Hi, our laboratory plate stackers need a new motor for the belt axis, and we'll ship the same unit as a spare. I want a NEMA 23 stepper, 1.8° a step, that arrives with its timing pulley on and position feedback built in, so that the stacker notices a lost step. About 10,000 a year. Fitters slide the motor along a slotted bracket to tension the belt, then tighten four M4 screws from the front. Nobody can get a hand behind to hold anything.

It has to suit what's there: a 3 mm bracket with an opening 38.1 mm wide, and clear 5 mm holes on a 47.14 mm square in the motor's face. The GT2 belt is 6 mm wide, runs 14.35 mm ahead of that face, and must move 0.24 mm a step. The driver chops 24 V, 3 A a phase at most, and expects a 17 W motor with cold coils. Feedback gets 5 V and 50 mA, and must give at least five counts a step. Everything ends in one eight-way latching plug, 2.54 mm pitch. I need 2 N·m holding, 1.4 N·m rated, and 600 rpm with 60 N of belt pull, tension included, plus 15 N pushing the shaft in. Leads aside, keep it under 130 mm long, 37 mm from the shaft's centre to any side, and 1.25 kg. The axis is level, so it may run free with the power off. The air is clean, at room temperature.

Spares go by parcel, and somebody will lift one by its leads: 30 N on them mustn't break a joint. You'd have an ordinary motor works behind you, with presses, winding, turning, milling, grinding and gear cutting, and outside suppliers for mouldings, rubber, castings, forgings, sintered parts, sheet metal, springs, circuit boards and coatings.

---

**What the belt asks of the shaft**

At 0.24 mm a step and 200 steps a turn, the pulley moves 48 mm of belt: 24 teeth of 2 mm. Its pitch radius is 48 / 2π = 7.64 mm, so 60 N needs 0.46 N·m. At 600 rpm the belt runs at 0.48 m/s.

The front bearing's centre lies 18.25 mm behind the belt, and the rear one 63.9 mm further back. The belt therefore puts 60 × 82.15 / 63.9 = 77 N on the front bearing. The harder demand is 2 N·m holding within the length and the 3 A.

**Main choices**

| Question | Taken | Alternative | Why it loses |
|---|---|---|---|
| Torque | direct drive | shorter motor with 3:1 reducer | 600 rpm out means 1,800 rpm in, or 1,500 Hz in the coils on only 24 V |
| Rotor | two ring magnets, four toothed cups of 11 mm | one ring, two cups of 22 mm | about 24 facing teeth take 24 × 0.68 × 22 × 1.8 T = 0.65 mWb; a 598 mm² ring at 1.24 T gives 0.74 with no gap to cross, which leaves too little for leakage and half-facing teeth |
| Holding the M4 screws | one tapped plate, captive on the body | loose nuts, or threads in the flange | nobody can hold nuts, and the face must keep clear 5 mm holes |
| Feedback | optical disc | magnet and field sensor at the shaft's end | smaller, but it reads a field some 20 mm behind coils that carry 2.8 A |

**Getting 2 N·m from 24 V**

Eight poles carry six teeth each, facing 50 on the rotor. Four coils of 28 turns in series make a phase of 112 turns and 1.1 Ω. With an estimated mean flux swing of 0.096 mWb a pole, torque is 50 × 112 × 0.096 mWb × 2.8 A × 1.41 = 2.1 N·m. Both phases lose 2 × 2.8² × 1.1 = 17.2 W cold.

Rotor teeth are 0.68 mm wide at the tip and about 1 mm at the root, so mainly the tips saturate. Tooth gaps stand 1.8° off the line of the peg holes. Turning a cup over therefore moves its teeth by half a pitch, and one die makes north and south cups.

Torque falls with speed. I estimate 1.4 N·m up to 250 rpm and 0.8 at 600.

**Keeping a 0.06 mm air gap**

The rotor is 33.88 mm in a 34 mm bore. The magnets pull an off-centre rotor further over, so all play counts. Each cap has a 34 mm spigot in the stator's own bore, turned in one holding with its bearing seat and true to it within 0.021 mm. Bearings are 608s, tight on 8.005 mm journals and sliding in 22.007 mm seats.

A wave washer behind the rear bearing presses with 30 N, twice the 15 N that pushes the shaft in. A harder knock moves it 0.7 mm, until the pulley's hub meets the pilot. The disc has 1.15 mm behind it and the rotor 1.5.

**Shaft and pulley**

The 6.34 mm shaft end is most stressed at the mounting face. Bending is 60 × 14.35 / 25 mm³ = 34 MPa, and 2 N·m adds 2,000 / 50 mm³ = 40 MPa of shear. Together that is √(34² + 3 × 40²) = 77 MPa, against a yield of about 240 for 303 bar. Even if the sharp step to the journal triples the bending, which reverses each turn, it stays near 100 MPa, under half the fatigue limit of about 240. The shaft is non-magnetic, as ordinary steel would bridge north and south cups.

The bought pulley has a slit clamp hub. Its M2.5 screw presses each jaw on with about 4,600 N. At a friction of 0.1 that holds 2 × 4,600 × 0.1 × 3.175 mm = 2.9 N·m. The screw's head starts 2.3 + 3.2 − 2.25 = 3.25 mm ahead of the face, so it clears the 3 mm bracket.

**Tensioning from the front**

The body's corners are fluted behind the flange. The nut plate is a frame round the body, with a tapped lug in each flute, so it can't turn. The M4 screws draw it against the flange.

Left loose, the plate could slide 53.7 mm back to the lead bush, and a starting screw would push it away. Two keepers, glued to flat sides of the stack behind it, leave it only 0.4 mm. A fitter who presses 50 N on a screw at one corner puts up to 65 N on a keeper, or 0.54 MPa on its 120 mm² of epoxy.

The flutes take the corners, so the four M3 tie screws sit beside them like a pinwheel.

**Encoder and leads**

A 400-line disc gives 1,600 counts a turn, eight a step. The disc reaches 3.9 mm into the reading module, so the board is lowered 5 mm to one side and slid in. The module's pins stop in a vee and against a flat on the base, which sets them to the track.

Four phase leads leave through a silicone bush. They are laced to a junction board inside, so that a pull spares the solder. The encoder has a latching plug of its own. Both bundles end in the host's eight-way plug.

**Pieces and processes at 10,000 a year**

| Piece | Material | Process and what it asks |
|---|---|---|
| Front and rear caps | aluminium A380 | die-cast with 1–2° draft; seats, spigots and faces turned |
| Nut plate | aluminium A380 | die-cast, tapped |
| Stator sheets (111), rotor sheets (88) | electrical steel M400-50A, 0.5 mm | stamped with interlock pegs; bore honed, rotor ground |
| Rotor spacers (3) | aluminium 5052-H32 | stamped; cups press home on these, never on a magnet |
| Shaft | stainless steel 303 | turned, knurled, ground between centres |
| Slot insulators (2) | PA6-GF30 | moulded, 0.5° draft on the liners |
| Junction and encoder boards | FR4 | etched, routed |
| Plate keepers (2) | FR4, 1.6 mm | routed |
| Insulating ring | PET film | die-cut |
| Lead bush | silicone | moulded; its lip strips out |
| Encoder base and cover | PBT-GF30 | moulded |
| Encoder hub | aluminium 6061-T6 | turned, tapped |

Bought: bearings, magnets, winding wire, washer, shim, pulley, code disc, reading module, screws, lacing tape, lead wire, pin header, plugs, contacts, marker and label.

**Assembly and service**

1. Stack the stator, push in the insulators and wind the coils. Fit the junction board with its leads already laced, solder the winding ends on top, varnish and hone.
2. Press the cups on the shaft with loose spacers and unmagnetised rings between, grind, then press on the bearings.
3. Put shim, washer and bush in the rear cap and seat the stator. Guide the rotor in, slip on the nut plate and close with the front cap and tie screws. Hold the plate against the flange and glue its keepers on, a 0.4 mm gauge behind it.
4. Magnetise the closed motor. Before that, the rotor goes in without snapping to the bore.
5. Fit encoder base, disc, reader and cover, then the encoder's plug, the pulley and the host's plug.

In service the pulley and the encoder come off with small tools. The motor itself stays shut.

**Check against the brief**

- NEMA 23 face: met, 5 mm holes on a 47.14 mm square and a 38.1 mm pilot. Belt plane: met, 2.3 + 8.3 + 3.75 = 14.35 mm. Step: met, 48 / 200 = 0.24 mm. Host plug: met, eight latching ways at 2.54 mm.
- Tensioning from the front: to be tested. The keepers hold the nut plate within 0.4 mm of the flange until the screws have caught; starting the first screw without a hand behind is what the test must show.
- 3 A a phase: met, 2.8. 17 W cold: met, 17.2 to the nearest watt; with coils 60 K warmer it is about 21. How hot they run in room air isn't shown. That must be worked out with the bracket drawing heat, then measured against the 130 °C of their class B wire.
- Feedback: met, eight counts a step and 25 mA for the module.
- 2 N·m holding: estimated at 2.1, to be tested. If it falls short, the stack must grow: 13 mm of length are free, but at some 17 g a millimetre the mass limit allows only about 9. The longer coils must then be worked out again for 17 W. 1.4 N·m rated: to be tested.
- 600 rpm with 60 N: 0.8 N·m estimated against 0.46, to be tested.
- 15 N along the shaft: met, against 30 N of preload, or 25 with the washer standing 0.15 mm too high.
- Length: met, 21 + 77.5 + 18.5 = 117 mm of the 130. The encoder's leads leave backward and need room beyond that.
- Centre to side: met, 33 mm of the 37 at the encoder's plug; elsewhere 30.25.
- Mass: met, 1,090 g of the 1,250.
- Free with power off: met; there is no brake.
- 30 N on the leads: not met at the encoder. Its plug should let go at about 13 N, and the motor weighs 10.7 N, so one lifted by these leads could fall at a jerk. Before release they need an anchor on the encoder's base that takes the 30 N ahead of the plug. Its place is still to be worked out, as the encoder board must slide in past it, and so is the leads' bend from the plug to it. The model doesn't have this anchor yet. The anchor and the phase leads are to be tested.
- Parcel transport: to be tested. The encoder overhangs the motor's body by 4.8 mm at its plug and is the likeliest part to be knocked.
- 10,000 a year: the tooling suits it; not costed.

The tightest spot is the air gap. Under 60 N I estimate 0.034 mm left with all fits at mid-band, and only 0.003 with every one at its worst limit. Bore, spigots, seats and rotor must all be gauged. Whether the rotor then clears the bore under 60 N is to be tested, with parts picked near their worst limits. If it touches, the spigots and seats need closer fits, or the rotor must be ground smaller and its torque worked out again.

design.py (build123d, millimetres) builds the pieces and their assembly, and ends with product, the parts list, where each made piece names the folder of its shop programs. Its other words: bodies: what moves as one, the first standing still; joins: how the copies of a body hold; joints: a tree, each at 0 in the pose drawn; flexible: thin and springy; stops: copies that meet at the end of a range; cables: drawn only; order: each copy with the way it comes from, and how far; show: about six seconds of the product at work; stands: false if it is held, hung or bolted down; mounted: what a wall, door or bench holds; part_of: the larger machine; in_place: wound, tied or threaded where it sits; yearly: how many are made in a year; spec: the ratings, loads, sizes and flows of such a product; drives: what moves each axis; tools: tool points with their payload; tolerances: datums, sizes and fits that matter, by piece. Part 1 of 2:

FILE: design.py
"""NEMA 23 hybrid stepper, 1.8 degrees, with a clamped timing pulley, a captive nut plate and an optical encoder."""
import math

from build123d import *


# Motor pieces are built with Z along the shaft, toward the encoder; the leads leave toward -X.

# Frame
FRAME = 56.4
CORNER_D = 64.2  # circle that cuts the corners
NOTCH = 19.2  # from the axis to the flutes that clear the mounting screws
NOTCH_R = 3
TIE_AT = (-15.3, 25)  # one of four tie screws, set like a pinwheel
TIE_D = 3
TIE_HOLE = 3.4
TIE_L = 70
TIE_POCKET, TIE_POCKET_DEEP = 6.4, 2.6

# Front cap: NEMA 23 face
FRONT_L = 9
FLANGE_T, FLANGE_R = 4.8, 3
MOUNT_SQUARE, MOUNT_HOLE = 47.14, 5
PILOT_D, PILOT_H = 38.1, 1.6
FRONT_FLOOR = 2.6
POCKET_WALL = 1.4  # a boss on the floor keeps this round each tie screw's pocket
SHAFT_HOLE = 9
RELIEF_D, RELIEF_DEEP = 18, 0.6  # clears the inner ring

# Both caps
DRAFT_OUT, DRAFT_IN = 1, 2
FACE_STOCK, SEAT_STOCK = 0.6, 0.4  # turned off the castings
ROOM_FLAT, ROOM_DIAGONAL = 26.3, 25.7  # from the axis to the walls of the coil room
SPIGOT_D, SPIGOT_H, SPIGOT_RUN = 34, 1, 0.5  # a light push fit, which centres the cap in the stator's bore
SEAT_D = 22.007  # middle of H6: a 608's outer ring slides, and the magnets' pull has little play to take up
SPIGOT_TRUE = 0.021  # the spigot runs true to the seat within IT7; both are turned in one holding
GROOVE_IN, GROOVE_OUT, GROOVE_DEEP = 12.6, 15.7, 8  # cores the bearing boss
CAST_R, LEAD_IN = 0.8, 0.3

# Rear cap and lead bush
REAR_L = 13
REAR_FLOOR, SEAT_FLOOR = 2.3, 4.5  # behind the coils and behind the bearing
ENCODER_CIRCLE, ENCODER_SCREW = 19.05, 2.5  # two M2.5, the usual encoder pattern
ENCODER_SEAT_D = 12
BUSH_Z = 6.3  # behind the stack
BUSH_FLANGE_R, BUSH_FLANGE_T, BUSH_HOLE = 5, 1.4, 4.2
BUSH_FOOT, BUSH_TAPER = 3.7, 4  # the flange narrows toward the stack
BUSH_NECK_R, BUSH_LIP_R, BUSH_LIP_T = 3.3, 3.6, 0.7
BUSH_WALL = 2.3
FILM_T, FILM_HOLE, FILM_FLAT = 0.25, 38, 24.2

# Stator: 8 poles of 6 teeth
SHEET = 0.5
STATOR_SHEETS = 111
STACK_L = STATOR_SHEETS * SHEET
POLES, POLE_TEETH, ROTOR_TEETH = 8, 6, 50
TOOTH_PITCH = 360 / ROTOR_TEETH
HALF_POLE = 180 / POLES
BORE_D = SPIGOT_D
GAP_W, GAP_ROOT, GAP_DEEP = 1.45, 1.05, 0.8  # between two teeth, which widen toward their roots so that only their tips saturate
POLE_W = 6  # carries 1.4 T at the rated current
SHOE_BACK, YOKE_IN = 18.8, 24.9  # a winding slot lies between these
MOUTH_W = 2  # passes the winding needle
PEG_D, PEG_H, PEG_GRIP = 1.5, 0.25, 0.02  # half-sheared interlock pegs
STATOR_PEG_R = 25.6

# Slot insulators and coils: 28 turns of 0.56 wire a pole in five layers, four poles in series, 1.1 ohm and 2.8 A a phase
LINER_T, LINER_PLAY, LINER_L, LINER_DRAFT = 1, 0.05, 27.5, 0.5
LINER_FLAT, LINER_HOLE = 25.1, 36
RIM_T, RIM_H, RIM_DRAFT = 1.2, 4.5, 0.5
LUG_W, LUG_H = 2.4, 1.2
GUARD = [(19.9, 3.4), (18.9, 5.8), (17.7, 5.8), (18.7, 3.4)]  # half of the fence that keeps a coil off the bore
COIL_IN, COIL_OUT, COIL_T, COIL_CORE = 20, 23.6, 2.8, 8.6
WINDING_D, COIL_OHMS, PHASE_AMPS = 0.6, 0.275, 2.8
LINK_R = {"A": 20.7, "B": 21.6}  # the wire from coil to coil of each phase lies on the coils' heads

# Junction board: it stands 4 above the coils' heads. All wires come from below, insulated up to their holes, and are soldered and clipped on top.
# Angles are counted from the lead bush.
JUNCTION_T, JUNCTION_IN, JUNCTION_FLAT, JUNCTION_SPAN = 0.8, 18.2, 25, 75
LEAD_GATE = 10  # between the two stands that carry the board
LEAD_PAD_R, COIL_PAD_R = 21, 23.9
LEAD_PADS = {"red": 50, "blue": -24, "green": -50, "black": 24}
COIL_PADS = {"red": 66, "blue": -24, "green": -66, "black": 24}
LEAD_HOLE, COIL_HOLE = 1, 0.8
LASHING_X, LASHING_HOLE, LASHING_TURNS = -23.1, 1.5, 2  # ties the leads to the board, so that a pull spares their solder
TAPE_W, TAPE_T = 1.25, 0.3
LASHING_T = LASHING_TURNS * TAPE_T

# Rotor: two sets of two cups and a magnet. Each cup is pressed home on the shaft's collar or on a spacer, never on a magnet.
AIR_GAP = 0.06
ROTOR_D = BORE_D - 2 * AIR_GAP
CUP_SHEETS = 22
CUP_L = CUP_SHEETS * SHEET
CLOCK_HOLES, CLOCK_D, CLOCK_R = 5, 3, 11  # take the pins of the press fixture
SPACER_D, SPACER_HOLE, SPACER_T = 16, 10.2, 2.5
MAGNET_D, MAGNET_HOLE, MAGNET_T = 32, SPACER_D + 0.2, SPACER_T - 0.1  # centred on a spacer, with room for its glue
ROTOR_FRONT_GAP = 0.5  # to the front cap's spigot; that leaves 1.5 behind, where the rotor can be pushed
CUP_PITCH = CUP_L + SPACER_T

# Shaft and bearings
SHAFT_D, SHAFT_PLAY = 6.35, 0.01  # 1/4 inch ends
SHAFT_FRONT = 21  # beyond the mounting face
SHAFT_REAR = 10  # beyond the rear face
FLAT_DEEP, FRONT_FLAT, REAR_FLAT = 0.5, 15, 8
CORE_D, CORE_GRIP, CORE_LEAD = 10, 0.03, 1.5  # knurled, then ground to size over the crests; a long cone leads the cups on
COLLAR_D, COLLAR_EDGE = 13.5, 0.1  # its 60 mm2 bear 14 kN, twice what presses a cup on
SHOULDER_D, SHOULDER_L = 11.5, 1  # touches only the front bearing's inner ring
CENTRE_D = 2  # centre holes, for grinding
UNDERCUT_W, UNDERCUT_DEEP = 1, 0.2  # run-out at each shoulder that something is pressed against
BEARING_BORE, BEARING_D, BEARING_W = 8, 22, 7  # 608
INNER_RING_D, BALL_D = 12.5, 3.97
JOURNAL_D = BEARING_BORE + 0.005  # k5
WAVE_D, WAVE_HOLE, WAVE_T, WAVE_H = 21.6, 17.8, 0.3, 1.2  # 2.06 high when free, so it presses with 30 N
SHIM_D, SHIM_HOLE, SHIM_T = 21, 15.06, 0.5  # DIN 988; picked to suit the stack's length, so that the washer stands within 0.15

# Places along the shaft, from the mounting face
STACK_END = FRONT_L + STACK_L
MOTOR_L = STACK_END + REAR_L
ROTOR_AT = FRONT_L + SPIGOT_H + ROTOR_FRONT_GAP
FRONT_BEARING_AT = 0.4
REAR_SEAT_END = MOTOR_L - SEAT_FLOOR
WAVE_AT = REAR_SEAT_END - SHIM_T - WAVE_H
REAR_BEARING_AT = WAVE_AT - BEARING_W
COIL_END = STACK_END + LINER_T + COIL_T

# Nut plate: takes the host's four M4 screws through the flange; until they draw it up, two keepers on the stack hold it close
PLATE, PLATE_T, PLATE_R = 60.5, 6, 5
KEEPER_L, KEEPER_W, KEEPER_T, KEEPER_PLAY = 24, 5, 1.6, 0.4
PLATE_AT, KEEPER_AT = FLANGE_T + KEEPER_PLAY / 2, FLANGE_T + PLATE_T + KEEPER_PLAY  # the plate is drawn in the middle of its play
PLATE_PLAY, PLATE_DRAFT, PLATE_THREAD, PLATE_CORE = 0.25, 1.5, 4, 2.6
WINDOW_R = 2
AXIS_H = PLATE / 2
LABEL_L, LABEL_W, LABEL_T, LABEL_AT = 32, 6.5, 0.1, 20

# Pulley for a GT2 belt, 6 wide, a catalogue part; built with Z pointing away from the motor
PULLEY_TEETH, BELT_PITCH, PITCH_LINE = 24, 2, 0.254
PITCH_D = PULLEY_TEETH * BELT_PITCH / math.pi
TIP_D = PITCH_D - 2 * PITCH_LINE
BELT_GROOVE_R, BELT_GROOVE_DEEP, BELT_FLANK = 0.55, 0.75, 15
TEETH_L = 7.5
HUB_D, HUB_L, HUB_GAP = 16, 7.5, 2.3  # a shaft that is pushed in stops after 0.7, with the hub on the pilot
CHEEK_D, CHEEK_T, CHEEK_FLAT_D, CHEEK_FLARE = 20, 0.8, 16.2, 12
STAKE_D, STAKE_H, STAKE_HOLE = 10.8, 0.5, 7.4
TEETH_AT = HUB_L + CHEEK_T
CLAMP_X, CLAMP_Z, CLAMP_SEAT = 5.2, 3.2, 2.9
CLAMP_SCREW, CLAMP_L, CLAMP_HOLE, CLAMP_POCKET = 2.5, 8, 2.7, 5
# Bore and shaft are degreased, and the screw, of class 12.9, is tightened to 1.1 N m. Its 2400 N press each jaw on with 4600 N,
# which holds 2.9 N m even at a friction of 0.1.
SLIT_W, CROSS_SLIT_X, CROSS_SLIT_Z, CROSS_SLIT_W = 1, -2, 6.2, 0.5
CLAMP_ANGLE = 58  # the screw's head above the level, on the lead side

# Encoder, from the rear face
NOSE_X, NOSE_W = 27.5, 20
HOUSING_R, HOUSING_H = 14.8, 13.3  # over the disc
PORCH_X, PORCH_W = 33, 16.2  # shrouds the plug
TOWER_X, TOWER_H = 21.5, 18.5  # the raised end of the nose
HOUSING_WALL, HOUSING_DRAFT, HOUSING_CORNER, HOUSING_EDGE = 1.2, 1, 1.8, 0.6
BASE_T, BASE_HOLE, BASE_PILOT_H = 2, 8.5, 1
PILOT_GRIP, PILOT_TAPER = 0.04, 7  # the base's pilot is a cone, which its screws draw into the cap's bore without play
EAR_SPAN, EAR_R, POST_H = 44, 3.9, 5.5  # the cover is screwed down by two low ears, above and below
BOARD_SCREW_AT, BOSS_D = (-22.5, 6.2), 4.6  # mirrored
PLASTIC_SCREW, PLASTIC_PILOT, PLASTIC_HOLE = 2, 1.7, 2.3
BOARD_SCREW_L, COVER_SCREW_L = 5, 6
READER_AT, READER_T = 4.5, 1  # the encoder board
READER_TOP = READER_AT + READER_T
READER_OUTLINE = [(-8.3, 8.3), (-25.8, 8.3), (-25.8, 6.5), (-31.4, 6.5)]  # half of it
MODULE_X0, MODULE_X1, MODULE_W, MODULE_H = -17.3, -8.8, 11, 6
MODULE_PIN_X, MODULE_PITCH, MODULE_HOLE = -15.5, 2, 0.8
MODULE_JAW, MODULE_SLOT = 1.75, 1.7
# The module's two locating pins reach through the board, and are pushed home in a vee and against a flat of the base: it stands within 0.1 of its track.
LOCATOR_AT, LOCATOR_D, LOCATOR_L, LOCATOR_HOLE = (-11, 4.2), 1.5, 2.8, 1.55  # mirrored
STOP_T, STOP_W = 1.2, 4  # the vee and the flat, which also carry the board
DISC_D, DISC_T = 25.4, 0.2  # 400 lines
DISC_AT = READER_TOP + MODULE_JAW + 0.35  # set with a gauge; 1.15 stays behind it, for a shaft that is pushed in
DISC_HUB_D, DISC_HUB_L, DISC_SPIGOT_D, DISC_SPIGOT_H, DISC_SPIGOT_PLAY = 13, 5, 9, 1, 0.04
SET_SCREW, SET_SCREW_L = 2.5, 3
HEADER_X, PIN_PITCH, PIN, PIN_HOLE = -30, 2.54, 0.64, 1
HEADER_BAR, PIN_OUT, PIN_TAIL = 2.54, 6, 3
PLUG_L, PLUG_W, PLUG_T, PLUG_PLAY = 10, 12.7, 2.54, 0.3
# The header's latch hooks over a ramp on the plug, which also keys it: 4 N push it on, 13 N pull it off.
RAMP_W, RAMP_H, RAMP_END, RAMP_LEAD, RAMP_BACK = 10, 0.55, 2.3, 25, 60
LATCH_T, LATCH_CATCH, LATCH_TOP, LATCH_PLAY = 0.6, 0.35, 3.7, 0.05
CONTACT_W, CONTACT_L, CONTACT_AT = 1.8, 7, 1  # a crimp socket, behind the plug's mating face

# Harness
PHASE_WIRE, SIGNAL_WIRE = 1.6, 1.5  # over the insulation: 22 AWG for 125 C, and 24 AWG
LAY, PHASE_ROPE, SIGNAL_ROPE = 28, 1.15, 1.35  # length of one twist, and the radius that the wires wind on
JUNCTION_H = BUSH_Z + PHASE_WIRE  # the leads lie under the board, two on two, in line with the bush
JUNCTION_AT = STACK_END + JUNCTION_H
WAYS, CRIMP_L, CRIMP_DEEP, CRIMP_T = 8, 20.8, 9, 4.8
HARNESS_PLUG_AT, HARNESS_PLUG_TURN = (199.5, 7, 0), -20
MARKER_D, MARKER_HOLE = 5, 4.2
MARKER_FROM, MARKER_TO = (214, -39, 6), (209, -16, 9)
PHASE_RUN = [(71, -35.5, 32.5), (70, -38.5, 42), (76, -39, 49.5), (92, -39, 51), (113, -34, 43), (127, -38, 36), (136, -47, 26), (144, -57, 18),
             (148, -69, 9), (150, -79, 4.5), (157, -83, 3), (168, -79, 3), (184, -70, 4), (204, -58, 5), (213.5, -47, 5.5)]
SIGNAL_RUN = [(102, -39, 23.5), (110, -47, 16.5), (115, -54, 11), (118, -62, 6), (124, -70, 3), (131, -77, 3), (138, -82, 6), (146, -85, 9.5), (156, -84, 9),
              (174, -79, 7.5), (185, -71, 9), (190, -60, 11), (196, -50, 12), (202, -37, 13), (211, -25, 14), (217, -13, 12), (216, -1, 9.5)]

ON = (Align.CENTER, Align.CENTER, Align.MIN)
UNDER = (Align.CENTER, Align.CENTER, Align.MAX)
OVER = Rot(180, 0, 0)


def tan(degrees):
    return math.tan(math.radians(degrees))


def turned(point, degrees):
    a = math.radians(degrees)
    return (point[0] * math.cos(a) - point[1] * math.sin(a), point[0] * math.sin(a) + point[1] * math.cos(a))


def both_sides(half):
    """A closed outline from its half on +Y."""
    return half + [(x, -y) for x, y in reversed(half) if y]


TIES = [turned(TIE_AT, 90 * k) for k in range(4)]
MOUNTS = [turned((MOUNT_SQUARE / 2, MOUNT_SQUARE / 2), 90 * k) for k in range(4)]
STATOR_PEGS = [turned((STATOR_PEG_R, 0), 45 + 90 * k) for k in range(4)]
CLOCKS = [turned((CLOCK_R, 0), 360 / CLOCK_HOLES * k) for k in range(CLOCK_HOLES)]
ROTOR_PEGS = [turned(at, 180 / CLOCK_HOLES) for at in CLOCKS]
POLE_GAPS = [TOOTH_PITCH * (k + 1 - POLE_TEETH / 2) for k in range(POLE_TEETH - 1)]
ROTOR_GAP_AT = TOOTH_PITCH / 4  # so a cup that is turned over stands half a tooth on
ENCODER_HOLES = both_sides([(0, ENCODER_CIRCLE / 2)])
COVER_SCREWS, BOARD_SCREWS, LOCATORS = (both_sides([at]) for at in ((0, EAR_SPAN / 2), BOARD_SCREW_AT, LOCATOR_AT))
HEADER_PINS = [(HEADER_X, (k - 2) * PIN_PITCH) for k in range(5)]  # ground, free, A, 5 V, B
LASHING_HOLES = both_sides([(LASHING_X, PHASE_WIRE + LASHING_T / 2)])
MODULE_PINS = [(MODULE_PIN_X, (k - 1.5) * MODULE_PITCH) for k in range(4)]  # ground, A, 5 V, B


def lead_pad(colour):
    return turned((-LEAD_PAD_R, 0), LEAD_PADS[colour])


def coil_pad(colour):
    return turned((-COIL_PAD_R, 0), COIL_PADS[colour])


def frame_outline(grow=0):
    """The body's section: a square with cut and fluted corners."""
    flute = 20
    with BuildSketch() as outline:
        Rectangle(FRAME + 2 * grow, FRAME + 2 * grow)
        Circle(CORNER_D / 2 + grow, mode=Mode.INTERSECT)
        with GridLocations(2 * (NOTCH + grow) + flute, 2 * (NOTCH + grow) + flute, 2, 2):
            RectangleRounded(flute, flute, NOTCH_R - grow, mode=Mode.SUBTRACT)
    return outline.sketch


def octagon(flat, diagonal=None, radius=0):
    with BuildSketch() as outline:
        Rectangle(2 * flat, 2 * flat)
        Rectangle(2 * (diagonal or flat), 2 * (diagonal or flat), rotation=45, mode=Mode.INTERSECT)
        if radius:
            fillet(outline.vertices(), radius)
    return outline.sketch


def slot_corners(inset=0):
    """A winding slot about +X, between the flanks of two poles."""
    back, flank, yoke = SHOE_BACK + inset, POLE_W / 2 + inset, YOKE_IN - inset
    cos = math.cos(math.radians(HALF_POLE))
    return both_sides([(yoke / cos, 0), turned((yoke, -flank), HALF_POLE), (back, back * tan(HALF_POLE) - flank / cos)])


def slots(inset=0):
    with BuildSketch() as outline:
        with PolarLocations(0, POLES, HALF_POLE):
            Polygon(*slot_corners(inset), align=None)
    return outline.sketch


def bush_outline(radius):
    """A U that is open toward the stack, drawn with Y along the shaft; its flanks have the cap's draft."""
    x, y = turned((radius, 0), DRAFT_IN)
    foot = x + (BUSH_Z + y) * tan(DRAFT_IN)
    with BuildSketch() as outline:
        with BuildLine():
            Polyline((-x, BUSH_Z + y), (-foot, 0), (foot, 0), (x, BUSH_Z + y))
            ThreePointArc((x, BUSH_Z + y), (0, BUSH_Z + radius), (-x, BUSH_Z + y))
        make_face()
    return outline.sketch


def coil_room(deep):
    """The hollow of a cap round its bearing boss, from its open side at z = 0 to the floor."""
    boss = SPIGOT_D / 2 + SEAT_STOCK + SPIGOT_H * tan(DRAFT_IN)
    with BuildPart() as room:
        extrude(octagon(ROOM_FLAT, ROOM_DIAGONAL, 2), amount=deep, taper=DRAFT_IN)
        Cone(boss, boss + deep * tan(DRAFT_IN), deep, align=ON, mode=Mode.SUBTRACT)
        fillet(room.faces().sort_by(Axis.Z)[-1].edges(), CAST_R)
    return room.part


def boss_cores(seat, below):
    """What the die leaves open in a bearing boss, from its tip at z = 0: a ring groove, the seat, and the (radius, depth) steps below it."""
    lean, groove = tan(DRAFT_IN), GROOVE_DEEP
    radius = SEAT_D / 2 - SEAT_STOCK + 0.1
    steps, at = [(radius, 0), (radius - seat * lean, seat)], seat
    for radius, deep in below:
        steps += [(radius, at), (radius - (deep - at) * lean, deep)]
        at = deep
    with BuildPart() as cores:
        with BuildSketch(Plane.XZ) as section:
            Polygon((GROOVE_IN, 0), (GROOVE_OUT, 0), (GROOVE_OUT - groove * lean, groove), (GROOVE_IN + groove * lean, groove), align=None)
            fillet(section.vertices().group_by(Axis.Y)[-1], CAST_R)
            Polygon((0, 0), *steps, (0, at), align=None)
            fillet(section.vertices().sort_by_distance((*steps[1], 0))[0], CAST_R)
        revolve(axis=Axis.Z)
    return cores.part


def cap_turning(seat_end):
    """What the lathe takes off a cap's stator side, whose face is z = 0: face, spigot and bearing seat."""
    tip, far, spigot, seat = -SPIGOT_H, -SPIGOT_H - 2 * FACE_STOCK, SPIGOT_D / 2, SEAT_D / 2
    with BuildPart() as chips:
        with BuildSketch(Plane.XZ):
            Polygon((0, seat_end), (0, far), (FRAME, far), (FRAME, 0), (GROOVE_OUT + 4, 0), (GROOVE_OUT + 4, SPIGOT_RUN), (spigot, SPIGOT_RUN),
                    (spigot, tip + LEAD_IN), (spigot - LEAD_IN, tip), (seat + LEAD_IN, tip), (seat, tip + LEAD_IN), (seat, seat_end), align=None)
        revolve(axis=Axis.Z)
    return chips.part


def pocket_boss():
    """Stands on the front cap's floor, over a tie screw's pocket; z = 0 is the mounting face."""
    top, radius = TIE_POCKET_DEEP + POCKET_WALL, TIE_POCKET / 2 + POCKET_WALL
    foot = radius + (top - FRONT_FLOOR) * tan(15)
    with BuildPart() as boss:
        with BuildSketch(Plane.XZ) as section:
            Polygon((0, 0), (foot + 1, 0), (foot + 1, FRONT_FLOOR), (foot, FRONT_FLOOR), (radius, top), (0, top), align=None)
            fillet([section.vertices().sort_by_distance((*at, 0))[0] for at in ((foot, FRONT_FLOOR), (radius, top))], CAST_R)
        revolve(axis=Axis.Z)
    return boss.part


def front_room():
    with BuildPart() as room:
        with Locations(Pos(0, 0, FRONT_L + FACE_STOCK) * OVER):
            add(coil_room(FRONT_L + FACE_STOCK - FRONT_FLOOR))
        with Locations(*TIES):
            add(pocket_boss(), mode=Mode.SUBTRACT)
    return room.part


def front_cap_casting():
    """Parted at the front of the stock on its flange; z = 0 is the mounting face."""
    grow = (FRONT_L + FACE_STOCK) * tan(DRAFT_OUT)
    tip = FRONT_L + SPIGOT_H + FACE_STOCK
    with BuildPart() as cap:
        with BuildSketch(Plane.XY.offset(-FACE_STOCK)):
            RectangleRounded(FRAME + 2 * grow, FRAME + 2 * grow, FLANGE_R)
        extrude(amount=FLANGE_T + FACE_STOCK, taper=DRAFT_OUT)
        extrude(Pos(0, 0, -FACE_STOCK) * frame_outline(grow), amount=FRONT_L + 2 * FACE_STOCK, taper=DRAFT_OUT)
        with BuildSketch(Plane.XY.offset(-FACE_STOCK)):
            Circle(PILOT_D / 2 + SEAT_STOCK)
        extrude(amount=PILOT_H - FACE_STOCK, dir=(0, 0, -1), taper=DRAFT_IN)
        add(front_room(), mode=Mode.SUBTRACT)
        with Locations((0, 0, FRONT_L + FACE_STOCK)):
            Cone(SPIGOT_D / 2 + SEAT_STOCK + SPIGOT_H * tan(DRAFT_IN), SPIGOT_D / 2 + SEAT_STOCK, SPIGOT_H, align=ON)
        seat = tip - FRONT_BEARING_AT
        with Locations(Location((0, 0, tip), (180, 0, 0))):
            add(boss_cores(seat - SEAT_STOCK, [(RELIEF_D / 2, seat + RELIEF_DEEP), (SHAFT_HOLE / 2, tip + PILOT_H)]), mode=Mode.SUBTRACT)
    return cap.part


def make_front_cap():
    with BuildPart() as cap:
        add(front_cap_casting())
        with Locations(Location((0, 0, FRONT_L), (180, 0, 0))):
            add(cap_turning(FRONT_L - FRONT_BEARING_AT), mode=Mode.SUBTRACT)
        with BuildSketch(Plane.XZ):  # mounting face and pilot
            Polygon((PILOT_D / 2 - LEAD_IN, -PILOT_H), (FRAME, -PILOT_H), (FRAME, 0), (PILOT_D / 2, 0), (PILOT_D / 2, LEAD_IN - PILOT_H), align=None)
        revolve(axis=Axis.Z, mode=Mode.SUBTRACT)
        with Locations(*MOUNTS):
            Cylinder(MOUNT_HOLE / 2, FLANGE_T, align=ON, mode=Mode.SUBTRACT)
        with Locations(*TIES):
            Cylinder(TIE_HOLE / 2, FRONT_L, align=ON, mode=Mode.SUBTRACT)
        with BuildSketch():  # pockets for the tie screws' heads, open to the edge
            with PolarLocations(0, 4):
                with Locations((TIE_AT[0], TIE_AT[1] + TIE_POCKET / 2)):
                    SlotCenterToCenter(TIE_POCKET, TIE_POCKET, rotation=90)
        extrude(amount=TIE_POCKET_DEEP, mode=Mode.SUBTRACT)
    return cap.part


def rear_cap_skin():
    with BuildPart() as skin:
        extrude(Pos(0, 0, -FACE_STOCK) * frame_outline(FACE_STOCK * tan(DRAFT_OUT)), amount=REAR_L + FACE_STOCK, taper=DRAFT_OUT)
        chamfer(skin.faces().sort_by(Axis.Z)[-1].edges(), 0.5)
    return skin.part


def rear_cap_casting():
    """Parted at the front of the stock on its stator face, which is z = 0."""
    tip = SPIGOT_H + FACE_STOCK
    seat = tip + REAR_SEAT_END - STACK_END - SEAT_STOCK
    with BuildPart() as cap:
        add(rear_cap_skin())
        with Locations((0, 0, -FACE_STOCK)):
            add(coil_room(REAR_L + FACE_STOCK - REAR_FLOOR), mode=Mode.SUBTRACT)
            Cone(SPIGOT_D / 2 + SEAT_STOCK, SPIGOT_D / 2 + SEAT_STOCK + SPIGOT_H * tan(DRAFT_IN), SPIGOT_H, align=UNDER)
        with Locations((0, 0, -tip)):
            add(boss_cores(seat, [(ENCODER_SEAT_D / 2 - SEAT_STOCK + 0.1, tip + REAR_L)]), mode=Mode.SUBTRACT)
        with BuildSketch(Plane.YZ.offset(-FRAME / 2 - 1)) as slot:  # for the lead bush
            add(bush_outline(BUSH_NECK_R))
            mouth = slot.vertices().group_by(Axis.Y)[0].sort_by(Axis.X)[-1].X
            Polygon((-mouth, 0), (-mouth - tan(DRAFT_IN), -1), (mouth + tan(DRAFT_IN), -1), (mouth, 0), align=None)
        extrude(amount=BUSH_WALL + 2, mode=Mode.SUBTRACT)
    return cap.part


def make_rear_cap():
    with BuildPart() as cap:
        add(rear_cap_casting())
        add(cap_turning(REAR_SEAT_END - STACK_END), mode=Mode.SUBTRACT)
        Cylinder(ENCODER_SEAT_D / 2, REAR_L, align=ON, mode=Mode.SUBTRACT)
        with Locations(*TIES):
            Cylinder(TIE_D / 2, REAR_L, align=ON, mode=Mode.SUBTRACT)
        with Locations(*[(x, y, REAR_L) for x, y in ENCODER_HOLES]):
            Cylinder(ENCODER_SCREW / 2, MOTOR_L - REAR_SEAT_END, align=UNDER, mode=Mode.SUBTRACT)
    return cap.part


def tooth_gap(way):
    """Between two teeth whose tips lie at x = 0; it narrows toward its root, on the side of way (1 or -1)."""
    flare = (GAP_W - GAP_ROOT) / 2
    return both_sides([(-way * GAP_DEEP / 2, GAP_W / 2 + flare / 2), (way * GAP_DEEP, GAP_ROOT / 2)])


def stator_gaps():
    """The mouths of the slots, and the gaps between the teeth of each pole."""
    with BuildSketch() as gaps:
        with PolarLocations(SHOE_BACK - 1, POLES, HALF_POLE):
            Rectangle(4, MOUTH_W)
        with Locations(*[Rot(0, 0, 2 * HALF_POLE * k + gap) * Pos(BORE_D / 2, 0) for k in range(POLES) for gap in POLE_GAPS]):
            Polygon(*tooth_gap(1), align=None)
    return gaps.sketch


def rotor_gaps():
    with BuildSketch() as gaps:
        with PolarLocations(ROTOR_D / 2, ROTOR_TEETH, ROTOR_GAP_AT):
            Polygon(*tooth_gap(-1), align=None)
    return gaps.sketch


def stator_outline():
    with BuildSketch() as sheet:
        add(frame_outline())
        Circle(BORE_D / 2, mode=Mode.SUBTRACT)
        add(slots(), mode=Mode.SUBTRACT)
        add(stator_gaps(), mode=Mode.SUBTRACT)
        with Locations(*TIES):
            Circle(TIE_HOLE / 2, mode=Mode.SUBTRACT)
    return sheet.sketch


def rotor_outline():
    with BuildSketch() as sheet:
        Circle(ROTOR_D / 2)
        add(rotor_gaps(), mode=Mode.SUBTRACT)
        Circle(CORE_D / 2, mode=Mode.SUBTRACT)
        with Locations(*CLOCKS):
            Circle(CLOCK_D / 2, mode=Mode.SUBTRACT)
    return sheet.sketch


def lamination(outline, pegs, last=False):
    """Each sheet's pegs are pressed into the pits of the next; a stack's last sheet has holes for them."""
    with BuildPart() as sheet:
        extrude(outline, amount=SHEET)
        with Locations(*pegs):
            Cylinder(PEG_D / 2, SHEET if last else PEG_H, align=ON, mode=Mode.SUBTRACT)
        if not last:
            with Locations(*[(x, y, SHEET) for x, y in pegs]):
                Cylinder((PEG_D + PEG_GRIP) / 2, PEG_H, align=ON)
    return sheet.part


def make_stator_lamination():
    return lamination(stator_outline(), STATOR_PEGS)


def make_stator_end_sheet():
    return lamination(stator_outline(), STATOR_PEGS, last=True)


def make_rotor_lamination():
    return lamination(rotor_outline(), ROTOR_PEGS)


def make_rotor_end_sheet():
    """Its chamfer leads the rotor into the stator's bore."""
    tip = ROTOR_D / 2
    with BuildPart() as sheet:
        add(lamination(rotor_outline(), ROTOR_PEGS, last=True))
        with BuildSketch(Plane.XZ):
            Polygon((tip - LEAD_IN, SHEET), (tip + LEAD_IN, SHEET - 2 * LEAD_IN), (tip + LEAD_IN, SHEET), align=None)
        revolve(axis=Axis.Z, mode=Mode.SUBTRACT)
    return sheet.part


def liner_bodies():
    """The outside of an insulator's eight slot liners, below its seat at z = 0."""
    with BuildPart() as liners:
        extrude(slots(LINER_PLAY), amount=LINER_L, dir=(0, 0, -1), taper=LINER_DRAFT)
    return liners.part


def insulator_rim(high):
    """The flange that seats on the stack, with a rim round the coils' heads."""
    with BuildPart() as rim:
        extrude(octagon(LINER_FLAT), amount=high, taper=RIM_DRAFT)
        extrude(Pos(0, 0, LINER_T) * octagon(LINER_FLAT - RIM_T), amount=high, taper=-RIM_DRAFT, mode=Mode.SUBTRACT)
    return rim.part


def slot_insulator(rim):
    lean = tan(LINER_DRAFT)
    with BuildPart() as insulator:
        add(rim)
        with BuildSketch(Plane.XY.offset(LINER_T)):
            with PolarLocations(0, POLES):
                Polygon(*both_sides(GUARD), align=None)
        extrude(amount=RIM_H - LINER_T, taper=RIM_DRAFT)
        Cylinder(LINER_HOLE / 2, LINER_T, align=ON, mode=Mode.SUBTRACT)
        add(liner_bodies())
        extrude(Pos(0, 0, LINER_T) * slots(LINER_PLAY + LINER_T - LINER_T * lean), amount=LINER_L + LINER_T, dir=(0, 0, -1), taper=LINER_DRAFT, mode=Mode.SUBTRACT)
        with BuildSketch(Plane.XY.offset(LINER_T)):  # the needle's way into each slot
            with PolarLocations(SHOE_BACK, POLES, HALF_POLE):
                Rectangle(4, MOUTH_W + 2 * (LINER_L + LINER_T) * lean)
        extrude(amount=LINER_L + LINER_T, dir=(0, 0, -1), taper=LINER_DRAFT, mode=Mode.SUBTRACT)
    return insulator.part


def make_slot_insulator():
    return slot_insulator(insulator_rim(RIM_H))


def make_rear_slot_insulator():
    """On either side of the leads its rim rises to a stand for the junction board, with a lug that locates it."""
    with BuildPart() as rim:
        add(insulator_rim(JUNCTION_H + LUG_H))
        with BuildSketch(Plane.XY.offset(JUNCTION_H)):
            Rectangle(FRAME, FRAME)
            with PolarLocations(LINER_FLAT - RIM_T / 2, 4, 45):
                Rectangle(3 * RIM_T, LUG_W, mode=Mode.SUBTRACT)
        extrude(amount=LUG_H, mode=Mode.SUBTRACT)
        with BuildSketch(Plane.XY.offset(RIM_H)):
            Rectangle(2 * FRAME, 2 * FRAME)
            add(junction_sector(), mode=Mode.SUBTRACT)
            Rectangle(2 * FRAME, LEAD_GATE)
        extrude(amount=JUNCTION_H, taper=-RIM_DRAFT, mode=Mode.SUBTRACT)
    return slot_insulator(rim.part)


def make_coil():
    """Round a pole, with X pointing outward and z = 0 at the middle of the stack."""
    core = STACK_L + 2 * LINER_T
    with BuildPart() as coil:
        with BuildSketch(Plane.YZ):
            RectangleRounded(COIL_CORE + 2 * COIL_T, core + 2 * COIL_T, COIL_T + 0.2)
            RectangleRounded(COIL_CORE, core, 0.2, mode=Mode.SUBTRACT)
        extrude(amount=COIL_OUT - COIL_IN)
        fillet([e for face in coil.faces().filter_by(Axis.X) for e in face.outer_wire().edges()], WINDING_D)
    return coil.part


def junction_sector():
    reach = 0.75 * FRAME
    with BuildSketch() as sector:
        Polygon((0, 0), *[turned((-reach, 0), JUNCTION_SPAN * k / 2) for k in range(-2, 3)], align=None)
    return sector.sketch


def junction_outline():
    with BuildSketch() as board:
        add(octagon(JUNCTION_FLAT))
        Circle(JUNCTION_IN, mode=Mode.SUBTRACT)
        add(junction_sector(), mode=Mode.INTERSECT)
        with PolarLocations(JUNCTION_FLAT, 4, 45):
            RectangleRounded(2 * RIM_T + 0.4, LUG_W + 0.8, 0.5, mode=Mode.SUBTRACT)
    return board.sketch


def make_junction_board():
    with BuildPart() as board:
        extrude(junction_outline(), amount=JUNCTION_T)
        for pad, hole in ((lead_pad, LEAD_HOLE), (coil_pad, COIL_HOLE)):
            with Locations(*map(pad, LEAD_PADS)):
                Hole(hole / 2)
        with Locations(*LASHING_HOLES):
            Hole(LASHING_HOLE / 2)
    return board.part


def make_lead_lashing():
    """Round the four leads and through the junction board, whose underside is z = 0."""
    wide, high = 2 * PHASE_WIRE, JUNCTION_T + 2 * PHASE_WIRE
    with BuildPart() as lashing:
        with BuildSketch(Plane.YZ):
            with Locations((0, JUNCTION_T - high / 2)):
                RectangleRounded(wide + 2 * LASHING_T, high + 2 * LASHING_T, LASHING_T)
                Rectangle(wide, high, mode=Mode.SUBTRACT)
        extrude(amount=TAPE_W / 2, both=True)
    return lashing.part


def make_insulating_ring():
    with BuildPart() as ring:
        extrude(octagon(FILM_FLAT, radius=2), amount=FILM_T)
        Hole(FILM_HOLE / 2)
    return ring.part


def make_lead_bush():
    """Z points into the motor from the cap's outer face, Y along the shaft."""
    with BuildPart() as bush:
        with BuildSketch():
            add(bush_outline(BUSH_FLANGE_R))
            side = [(BUSH_FOOT, 0), (BUSH_FLANGE_R + 0.2, BUSH_TAPER), (BUSH_FLANGE_R + 0.2, REAR_L)]
            Polygon(*side, *[(-x, y) for x, y in reversed(side)], align=None, mode=Mode.INTERSECT)
        extrude(amount=BUSH_FLANGE_T, dir=(0, 0, -1))
        fillet(bush.faces().sort_by(Axis.Z)[0].edges().sort_by(Axis.Y)[1:], 0.6)
        extrude(bush_outline(BUSH_NECK_R), amount=BUSH_WALL)
        extrude(Pos(0, 0, BUSH_WALL) * bush_outline(BUSH_LIP_R), amount=BUSH_LIP_T)
        with Locations((0, BUSH_Z)):
            Hole(BUSH_HOLE / 2)
    return bush.part


SHAFT_END = MOTOR_L + SHAFT_REAR
COLLAR_AT = FRONT_BEARING_AT + BEARING_W + SHOULDER_L
UNDERCUTS = [(JOURNAL_D, FRONT_BEARING_AT + BEARING_W - UNDERCUT_W), (CORE_D + CORE_GRIP, ROTOR_AT), (JOURNAL_D, REAR_BEARING_AT)]
JOURNAL_END = REAR_BEARING_AT + BEARING_W + 0.5


def shaft_profile():
    """(radius, z) from the front end to the rear, with a lead-in on each step."""
    tip, journal, shoulder, collar, core = (d / 2 for d in (SHAFT_D - SHAFT_PLAY, JOURNAL_D, SHOULDER_D, COLLAR_D, CORE_D + CORE_GRIP))
    points = []
    for radius, start, end in ((tip, -SHAFT_FRONT, 0), (journal, 0, COLLAR_AT - SHOULDER_L), (shoulder, COLLAR_AT - SHOULDER_L, COLLAR_AT)):
        points += [(radius - LEAD_IN, start), (radius, start + LEAD_IN), (radius, end)]
    points += [(collar - LEAD_IN, COLLAR_AT), (collar, COLLAR_AT + LEAD_IN), (collar, ROTOR_AT - COLLAR_EDGE), (collar - COLLAR_EDGE, ROTOR_AT)]
    for radius, start, end, lead in ((core, ROTOR_AT, REAR_BEARING_AT, CORE_LEAD), (journal, REAR_BEARING_AT, JOURNAL_END, LEAD_IN), (tip, JOURNAL_END, SHAFT_END, LEAD_IN)):
        points += [(radius, start), (radius, end - lead), (radius - LEAD_IN, end)]
    return points


def make_shaft():
    cone = CENTRE_D / 2 / tan(30)
    with BuildPart() as shaft:
        with BuildSketch(Plane.XZ):
            Polygon((0, cone - SHAFT_FRONT), (CENTRE_D / 2, -SHAFT_FRONT), *shaft_profile(), (CENTRE_D / 2, SHAFT_END), (0, SHAFT_END - cone), align=None)
        revolve(axis=Axis.Z)
        for d, z in UNDERCUTS:
            with Locations((0, 0, z)):
                add(ring(d + 0.2, d - 2 * UNDERCUT_DEEP, UNDERCUT_W), mode=Mode.SUBTRACT)
        with Locations((SHAFT_D / 2, 0, -SHAFT_FRONT)):
            Box(2 * FLAT_DEEP, SHAFT_D, FRONT_FLAT, align=ON, mode=Mode.SUBTRACT)
        with Locations((SHAFT_D / 2, 0, SHAFT_END)):
            Box(2 * FLAT_DEEP, SHAFT_D, REAR_FLAT, align=UNDER, mode=Mode.SUBTRACT)
    return shaft.part


def ring(outside, inside, thick, edge=0):
    with BuildPart() as piece:
        Cylinder(outside / 2, thick, align=ON)
        Hole(inside / 2)
        if edge:
            chamfer(piece.edges().filter_by(GeomType.CIRCLE), edge)
    return piece.part


def make_magnet():
    return ring(MAGNET_D, MAGNET_HOLE, MAGNET_T, 0.2)


def make_rotor_spacer():
    return ring(SPACER_D, SPACER_HOLE, SPACER_T)


def make_bearing_inner_ring():
    with BuildPart() as inner:
        add(ring(INNER_RING_D, BEARING_BORE, BEARING_W))
        chamfer(inner.edges().filter_by(GeomType.CIRCLE).sort_by(SortBy.RADIUS)[:2], 0.3)
        with Locations((0, 0, BEARING_W / 2)):
            Torus((BEARING_D + BEARING_BORE) / 4, BALL_D / 2 + 0.03, mode=Mode.SUBTRACT)
    return inner.part


def make_bearing_outer_ring():
    """With its two shields, and the balls in their cage."""
    with BuildPart() as outer:
        add(ring(BEARING_D, INNER_RING_D + 0.4, BEARING_W))
        chamfer(outer.edges().filter_by(GeomType.CIRCLE).sort_by(SortBy.RADIUS)[-2:], 0.3)
        with Locations((0, 0, BEARING_W / 2)):
            Torus((BEARING_D + BEARING_BORE) / 4 - 0.6, BALL_D / 2 - 0.6)
    return outer.part


def make_wave_washer():
    wave = (WAVE_H - WAVE_T) / 2
    rims = [Edge.make_spline([(*turned((d / 2, 0), a), wave + wave * math.cos(math.radians(3 * a))) for a in range(0, 360, 10)], periodic=True)
            for d in (WAVE_HOLE, WAVE_D)]
    with BuildPart() as washer:
        extrude(Face.make_surface_from_curves(*rims), amount=WAVE_T, dir=(0, 0, 1))
    return washer.part


def make_shim():
    return ring(SHIM_D, SHIM_HOLE, SHIM_T)


def nut_plate_casting():
    """Parted at its front face, z = 0."""
    span, lug = FRAME + 2 * PLATE_PLAY, 2 * (NOTCH + PLATE_PLAY)
    with BuildSketch() as window:
        RectangleRounded(span, lug, WINDOW_R)
        RectangleRounded(lug, span, WINDOW_R)
        fillet([v for v in window.vertices() if abs(abs(v.X) - abs(v.Y)) < 0.01], NOTCH_R - PLATE_PLAY)
    with BuildPart() as plate:
        with BuildSketch():
            RectangleRounded(PLATE, PLATE, PLATE_R)
        extrude(amount=PLATE_T, taper=DRAFT_OUT)
        extrude(window.sketch, amount=PLATE_T, taper=-PLATE_DRAFT, mode=Mode.SUBTRACT)
        with Locations(*MOUNTS):  # cored, then drilled and tapped
            Cone(PLATE_CORE / 2, PLATE_CORE / 2 + PLATE_T * tan(DRAFT_IN), PLATE_T, align=ON, mode=Mode.SUBTRACT)
    return plate.part


def make_nut_plate():
    with BuildPart() as plate:
        add(nut_plate_casting())
        with Locations(*MOUNTS):
            with Locations(Rot(180, 0, 0)):
                CounterSinkHole(PLATE_THREAD / 2, PLATE_THREAD / 2 + 0.4, counter_sink_angle=90)
    return plate.part


def make_plate_keeper():
    """Glued to a flat side of the stack at y = 0; its face z = 0 stops the nut plate."""
    with BuildPart() as keeper:
        Box(KEEPER_L, KEEPER_T, KEEPER_W, align=(Align.CENTER, Align.MIN, Align.MIN))
    return keeper.part


def make_label():
    with BuildPart() as label:
        with BuildSketch():
            RectangleRounded(LABEL_L, LABEL_W, 1.5)
        extrude(amount=LABEL_T)
    return label.part


def belt_groove():
    """One GT2 groove about +X: from a tooth's tip down a flank, round the root and up again."""
    root = TIP_D / 2 - BELT_GROOVE_DEEP
    x, y = turned((0, BELT_GROOVE_R), BELT_FLANK)
    low = (root + BELT_GROOVE_R + x, y)
    high = (TIP_D / 2, y + (TIP_D / 2 - low[0]) * tan(BELT_FLANK))
    return [(high[0], -high[1]), (low[0], -low[1]), (root, 0), low, high]


def pulley_section():
    points = belt_groove()
    with BuildSketch() as groove:
        with BuildLine():
            Polyline(points[3], points[4], points[0], points[1])
            ThreePointArc(*points[1:4])
        make_face()
    with BuildSketch() as section:
        Circle(TIP_D / 2)
        with PolarLocations(0, PULLEY_TEETH):
            add(groove.sketch, mode=Mode.SUBTRACT)
    return section.sketch


def pulley_cheek():
    """A flange that flares away from the belt, whose side is z = 0."""
    knee, rim = CHEEK_FLAT_D / 2, CHEEK_D / 2
    rise = (rim - knee) * tan(CHEEK_FLARE)
    with BuildPart() as cheek:
        with BuildSketch(Plane.XZ):
            Polygon((0, 0), (knee, 0), (rim, rise), (rim, rise + CHEEK_T), (knee, CHEEK_T), (0, CHEEK_T), align=None)
        revolve(axis=Axis.Z)
    return cheek.part


def make_pulley():
    """Teeth between two staked flanges, on a slit clamp hub."""
    with BuildPart() as pulley:
        Cylinder(HUB_D / 2, HUB_L, align=ON)
        extrude(Pos(0, 0, TEETH_AT) * pulley_section(), amount=TEETH_L)
        with Locations(Pos(0, 0, TEETH_AT) * OVER, Pos(0, 0, TEETH_AT + TEETH_L)):
            add(pulley_cheek())
        with Locations((0, 0, TEETH_AT + TEETH_L + CHEEK_T)):
            add(ring(STAKE_D, STAKE_HOLE, STAKE_H))
        Hole(SHAFT_D / 2)
        chamfer(pulley.faces().sort_by(Axis.Z)[0].edges(), LEAD_IN)
        with Locations((CROSS_SLIT_X, 0, CROSS_SLIT_Z)):
            Box(HUB_D, 2 * HUB_D, CROSS_SLIT_W, align=(Align.MIN, Align.CENTER, Align.MIN), mode=Mode.SUBTRACT)
        Box(HUB_D, SLIT_W, CROSS_SLIT_Z, align=(Align.MIN, Align.CENTER, Align.MIN), mode=Mode.SUBTRACT)
        with Locations(Plane((CLAMP_X, 0, CLAMP_Z), z_dir=(0, 1, 0))):
            Cylinder(CLAMP_SCREW / 2, HUB_D, align=UNDER, mode=Mode.SUBTRACT)
            Cylinder(CLAMP_HOLE / 2, HUB_D, align=ON, mode=Mode.SUBTRACT)
            with Locations((0, 0, CLAMP_SEAT)):
                Cylinder(CLAMP_POCKET / 2, HUB_D, align=ON, mode=Mode.SUBTRACT)
    return pulley.part


def nose_outline(near, far, wide, inset):
    with BuildSketch() as outline:
        with Locations((-(near + far) / 2, 0)):
            RectangleRounded(far - near - 2 * inset, wide - 2 * inset, HOUSING_CORNER - inset)
    return outline.sketch


def drafted(outline, high, taper, edge):
    with BuildPart() as body:
        extrude(outline, amount=high, taper=taper)
        if edge:
            fillet(body.faces().sort_by(Axis.Z)[-1].edges(), edge)
    return body.part


def housing_body(high, inset=0, taper=0, edge=0):
    """The encoder's plan, raised: round over the disc, a nose for the board, a porch for the plug and two ears."""
    with BuildPart() as body:
        with BuildSketch() as round_end:
            Circle(HOUSING_R - inset)
        add(drafted(round_end.sketch, high, taper, edge))
        add(drafted(nose_outline(0, NOSE_X, NOSE_W, inset), high, taper, edge))
        add(drafted(nose_outline(0, PORCH_X, PORCH_W, inset), high, taper, 0 if inset else edge))
        with BuildSketch() as ears:
            SlotCenterToCenter(EAR_SPAN, 2 * (EAR_R - inset), rotation=90)
        add(drafted(ears.sketch, min(high, POST_H + HOUSING_WALL - BASE_T - inset), taper, edge))
    return body.part


def locator_stops():
    """A vee for one pin of the reading module and a flat for the other, both open toward the plug."""
    face, half = LOCATOR_D / 2, STOP_W / 2
    apex, back = face * math.sqrt(2), (face + STOP_T) * math.sqrt(2)
    with BuildSketch() as stops:
        with Locations(LOCATORS[0]):
            Polygon(*both_sides([(back, 0), (back - half, half), (apex - half + STOP_T / 2, half), (apex - half + STOP_T / 2, half - STOP_T / 2), (apex, 0)]), align=None)
        with Locations(LOCATORS[1]):
            Polygon(*both_sides([(face, half), (face + STOP_T, half)]), align=None)
    return stops.sketch


def make_encoder_base():
    rim, pilot = HOUSING_R - HOUSING_WALL - 0.2, (ENCODER_SEAT_D + PILOT_GRIP) / 2
    with BuildPart() as base:
        add(housing_body(BASE_T))
        Cone(pilot - BASE_PILOT_H * tan(PILOT_TAPER), pilot, BASE_PILOT_H, align=UNDER)
        chamfer(base.faces().sort_by(Axis.Z)[0].edges(), LEAD_IN)
        with BuildSketch(Plane.XY.offset(BASE_T)):  # a rim that centres the cover
            Circle(rim)
            Circle(rim - 1.1, mode=Mode.SUBTRACT)
            Rectangle(2 * rim, 2 * rim, align=(Align.MAX, Align.CENTER), mode=Mode.SUBTRACT)
        extrude(amount=1)
        for places, top in ((COVER_SCREWS, POST_H), (BOARD_SCREWS, READER_AT)):
            with Locations(*[(x, y, BASE_T) for x, y in places]):
                Cone(BOSS_D / 2, BOSS_D / 2 - (top - BASE_T) * tan(HOUSING_DRAFT), top - BASE_T, align=ON)
        fillet([e for e in base.edges().filter_by(GeomType.CIRCLE) if abs(e.radius - BOSS_D / 2) < 0.001], 0.3)
        extrude(Pos(0, 0, BASE_T) * locator_stops(), amount=READER_AT - BASE_T)
        Hole(BASE_HOLE / 2)
        with Locations(*ENCODER_HOLES):
            Hole(ENCODER_SCREW / 2 + 0.15)
        with Locations(*COVER_SCREWS, *BOARD_SCREWS):
            Hole(PLASTIC_PILOT / 2)
    return base.part


def cover_body(inset=0):
    """The cover's outside, or with an inset its room. The nose's raised end shields the plug from knocks."""
    edge = HOUSING_EDGE / 2 if inset else HOUSING_EDGE
    with BuildPart() as body:
        add(housing_body(HOUSING_H - BASE_T - inset, inset, HOUSING_DRAFT, edge))
        add(drafted(nose_outline(TOWER_X, NOSE_X, NOSE_W, inset), TOWER_H - BASE_T - inset, HOUSING_DRAFT, edge))
    return body.part


def make_encoder_cover():
    """z = 0 is the rim, which stands on the base."""
    roof = HOUSING_H - BASE_T
    with BuildPart() as cover:
        add(cover_body())
        add(cover_body(HOUSING_WALL), mode=Mode.SUBTRACT)
        with Locations(*COVER_SCREWS):
            Hole(PLASTIC_HOLE / 2)
        extrude(Pos(HEADER_X, 0, roof) * plug_window(PLUG_PLAY), amount=-HOUSING_WALL, mode=Mode.SUBTRACT)
        extrude(Pos(HEADER_X, 0, roof) * plug_window(PLUG_PLAY + LEAD_IN), amount=-LEAD_IN, taper=45, mode=Mode.SUBTRACT)
    return cover.part


def reader_outline():
    with BuildSketch() as board:
        Polygon(*both_sides(READER_OUTLINE), align=None)
        fillet(board.vertices(), 0.6)
    return board.sketch


def make_encoder_board():
    with BuildPart() as board:
        extrude(reader_outline(), amount=READER_T)
        for places, hole in ((BOARD_SCREWS, PLASTIC_HOLE), (HEADER_PINS, PIN_HOLE), (MODULE_PINS, MODULE_HOLE), (LOCATORS, LOCATOR_HOLE)):
            with Locations(*places):
                Hole(hole / 2)
    return board.part


def make_reading_module():
    """A fork with a lamp in one jaw and two detectors in the other; z = 0 is the board's top."""
    with BuildPart() as module:
        with Locations(((MODULE_X0 + MODULE_X1) / 2, 0)):
            Box(MODULE_X1 - MODULE_X0, MODULE_W, MODULE_H, align=ON)
        chamfer(module.edges().filter_by(Axis.Z), 0.6)
        with Locations((0, 0, MODULE_JAW)):
            Box(DISC_D + 1.6, 2 * MODULE_W, MODULE_SLOT, align=ON, mode=Mode.SUBTRACT)
        with Locations(*MODULE_PINS):
            Cylinder(0.25, 2 * READER_T, align=UNDER)
        with Locations(*LOCATORS):
            add(shank(LOCATOR_D, LOCATOR_L))
    return module.part


def make_header_pins():
    with BuildPart() as pins:
        with Locations(*[(0, y, -PIN_TAIL) for _, y in HEADER_PINS]):
            Box(PIN, PIN, PIN_TAIL + HEADER_BAR + PIN_OUT, align=ON)
    return pins.part


def make_header_bar():
    """With a sprung latch on the side toward the shaft."""
    side, inner = PLUG_T / 2, PLUG_T / 2 + RAMP_H + LATCH_PLAY
    tip, top = side + RAMP_H - LATCH_CATCH, HEADER_BAR + LATCH_TOP
    hook = HEADER_BAR + RAMP_END + LATCH_PLAY
    nose = hook + (inner - tip) / tan(RAMP_BACK)
    with BuildPart() as bar:
        Box(PLUG_T, PLUG_W, HEADER_BAR, align=ON)
        with BuildSketch(Plane.XZ):
            Polygon((side, 0), (inner + LATCH_T, 0), (inner + LATCH_T, top), (inner, top), (tip, top - (inner - tip) / tan(RAMP_LEAD)), (tip, nose), (inner, hook),
                    (inner, LATCH_T), (side, LATCH_T), align=None)
        extrude(amount=RAMP_W / 2, both=True)
        add(make_header_pins(), mode=Mode.SUBTRACT)
    return bar.part

def crimp_contact():
    """A square socket for a pin at z = 0, and a barrel for the wire at its far end."""
    with BuildPart() as contact:
        Box(CONTACT_W, CONTACT_W, CONTACT_L, align=ON)
        Box(PIN, PIN, PIN_OUT - CONTACT_AT + 0.3, align=ON, mode=Mode.SUBTRACT)
        with Locations((0, 0, CONTACT_L)):
            Hole(PHASE_WIRE / 2, 1)
    return contact.part


def make_encoder_contact():
    return crimp_contact()


def make_harness_contact():
    return crimp_contact()


def plug_window(play):
    """Passes the plug only with its ramp toward the latch."""
    with BuildSketch() as outline:
        Rectangle(PLUG_T + 2 * play, PLUG_W + 2 * play)
        with Locations((PLUG_T / 2, 0)):
            Rectangle(2 * (RAMP_H + play), RAMP_W + 2 * play)
    return outline.sketch


def make_encoder_plug():
    side, crest = PLUG_T / 2, PLUG_T / 2 + RAMP_H
    with BuildPart() as plug:
        Box(PLUG_T, PLUG_W, PLUG_L, align=ON)
        chamfer(plug.faces().sort_by(Axis.Z)[0].edges(), LEAD_IN)
        with BuildSketch(Plane.XZ):  # locking ramp
            Polygon((side, 2 * LEAD_IN), (crest, 2 * LEAD_IN + RAMP_H / tan(RAMP_LEAD)), (crest, RAMP_END), (side, RAMP_END + RAMP_H / tan(RAMP_BACK)), align=None)
        extrude(amount=RAMP_W / 2, both=True)
        with Locations(*[(0, y) for _, y in HEADER_PINS]):
            Box(PIN_HOLE, PIN_HOLE, CONTACT_AT, align=ON, mode=Mode.SUBTRACT)
            with Locations((0, 0, CONTACT_AT)):
                Box(CONTACT_W, CONTACT_W, PLUG_L, align=ON, mode=Mode.SUBTRACT)
    return plug.part


def make_encoder_hub():
    with BuildPart() as hub:
        Cylinder(DISC_HUB_D / 2, DISC_HUB_L, align=ON)
        Cylinder((DISC_SPIGOT_D - DISC_SPIGOT_PLAY) / 2, DISC_HUB_L + DISC_SPIGOT_H, align=ON)
        Hole(SHAFT_D / 2)
        chamfer([*hub.faces().sort_by(Axis.Z)[0].edges(), *hub.faces().sort_by(Axis.Z)[-1].outer_wire().edges()], LEAD_IN)
        with Locations(Plane((0, 0, DISC_HUB_L / 2), z_dir=(1, 0, 0))):
            Cylinder(SET_SCREW / 2, DISC_HUB_D, align=ON, mode=Mode.SUBTRACT)
    return hub.part


def make_code_disc():
    return ring(DISC_D, DISC_SPIGOT_D, DISC_T)


WAY_HEIGHTS = [CRIMP_L / 2 + (k - (WAYS - 1) / 2) * PIN_PITCH for k in range(WAYS)]


def make_harness_plug():
    """Stands on its end; the wires enter the face at x = 0."""
    with BuildPart() as plug:
        Box(CRIMP_DEEP, CRIMP_T, CRIMP_L, align=(Align.MAX, Align.CENTER, Align.MIN))
        chamfer(plug.edges().filter_by(Axis.X), 0.4)
        with BuildSketch(Plane.XY.offset(CRIMP_L / 2)):  # locking ramp
            with Locations((-CRIMP_DEEP, CRIMP_T / 2)):
                Polygon((4, 0), (2, 2), (-2, 2), (-2, 0.8), (0, 0.8), (0, 0), align=None)
        extrude(amount=6, both=True)
        with Locations(*[(0, 0, z) for z in WAY_HEIGHTS]):
            Box(2 * (CRIMP_DEEP - CONTACT_AT), CONTACT_W, CONTACT_W, mode=Mode.SUBTRACT)
            with Locations((-CRIMP_DEEP, 0, 0)):
                Box(2 * CONTACT_AT, PIN_HOLE, PIN_HOLE, mode=Mode.SUBTRACT)
            with Locations((-CRIMP_DEEP + 4, -CRIMP_T / 2, 0)):  # windows for the contacts' barbs
                Box(2.4, CRIMP_T - CONTACT_W, 1, mode=Mode.SUBTRACT)
    return plug.part


def make_wire_marker():
    return ring(MARKER_D, MARKER_HOLE, math.dist(MARKER_FROM, MARKER_TO))


def shank(d, length):
    with BuildPart() as piece:
        Cylinder(d / 2, length, align=UNDER)
        chamfer(piece.edges().sort_by(Axis.Z)[0], 0.12 * d)
    return piece.part


def cross_recess(across, deep):
    with BuildPart() as recess:
        with BuildSketch():
            Rectangle(across, across / 4.5)
            Rectangle(across / 4.5, across)
        extrude(amount=-deep)
        Cone(across / 6, across / 2, deep, align=UNDER, mode=Mode.INTERSECT)
    return recess.part


def pan_screw(d, length, head, high):
    with BuildPart() as screw:
        Cylinder(head / 2, high, align=ON)
        fillet(screw.edges().sort_by(Axis.Z)[-1], high / 2)
        add(shank(d, length))
        with Locations((0, 0, high)):
            add(cross_recess(0.55 * head, 0.6 * high), mode=Mode.SUBTRACT)
    return screw.part


def make_tie_screw():
    return pan_screw(TIE_D, TIE_L, 5.6, 2.4)


def make_base_screw():
    return pan_screw(ENCODER_SCREW, 6, 5, 2.1)


def make_board_screw():
    return pan_screw(PLASTIC_SCREW, BOARD_SCREW_L, 4, 1.6)


def make_cover_screw():
    return pan_screw(PLASTIC_SCREW, COVER_SCREW_L, 4, 1.6)


def make_clamp_screw():
    with BuildPart() as screw:
        Cylinder(2.25, CLAMP_SCREW, align=ON)
        chamfer(screw.edges().sort_by(Axis.Z)[-1], 0.2)
        add(shank(CLAMP_SCREW, CLAMP_L))
        with BuildSketch(Plane.XY.offset(CLAMP_SCREW)):
            RegularPolygon(1, 6, major_radius=False)
        extrude(amount=-1.4, mode=Mode.SUBTRACT)
    return screw.part


def make_set_screw():
    with BuildPart() as screw:
        add(shank(SET_SCREW, SET_SCREW_L))
        with BuildSketch():
            RegularPolygon(0.65, 6, major_radius=False)
        extrude(amount=-1.2, mode=Mode.SUBTRACT)
    return screw.part


# Places
MOTOR = Location(Plane((0, 0, AXIS_H), x_dir=(0, 1, 0), z_dir=(1, 0, 0)))
ENCODER = MOTOR * Pos(0, 0, MOTOR_L)
PULLEY = MOTOR * Pos(0, 0, -HUB_GAP) * Rot(0, 0, 270 - CLAMP_ANGLE) * OVER
BELT_X = -HUB_GAP - TEETH_AT - TEETH_L / 2
HARNESS_PLUG = Location(HARNESS_PLUG_AT, (0, 0, HARNESS_PLUG_TURN))
SPACERS_AT = [ROTOR_AT + CUP_L + k * CUP_PITCH for k in range(3)]
CUPS = [Pos(0, 0, ROTOR_AT), Pos(0, 0, SPACERS_AT[1]) * OVER, Pos(0, 0, SPACERS_AT[2]) * OVER, Pos(0, 0, SPACERS_AT[2] + SPACER_T)]  # north, south, south, north
MAGNETS = [Pos(0, 0, SPACERS_AT[0]), Pos(0, 0, SPACERS_AT[2] + MAGNET_T) * OVER]  # opposed: a magnet's face z = 0 becomes north
BEARINGS_AT = [FRONT_BEARING_AT, REAR_BEARING_AT]
DISC_HUB_AT = DISC_AT - DISC_HUB_L
PLUG_AT = READER_TOP + HEADER_BAR
SIGNAL_PINS = {"brown": 0, "navy": 2, "orange": 3, "yellow": 4}


def along(place, point, way=None):
    """A point and a direction of a piece, in the product's frame."""
    at = (place * Pos(point)).position
    return at, (place * Pos(Vector(point) + Vector(way or (0, 0, 1)))).position - at
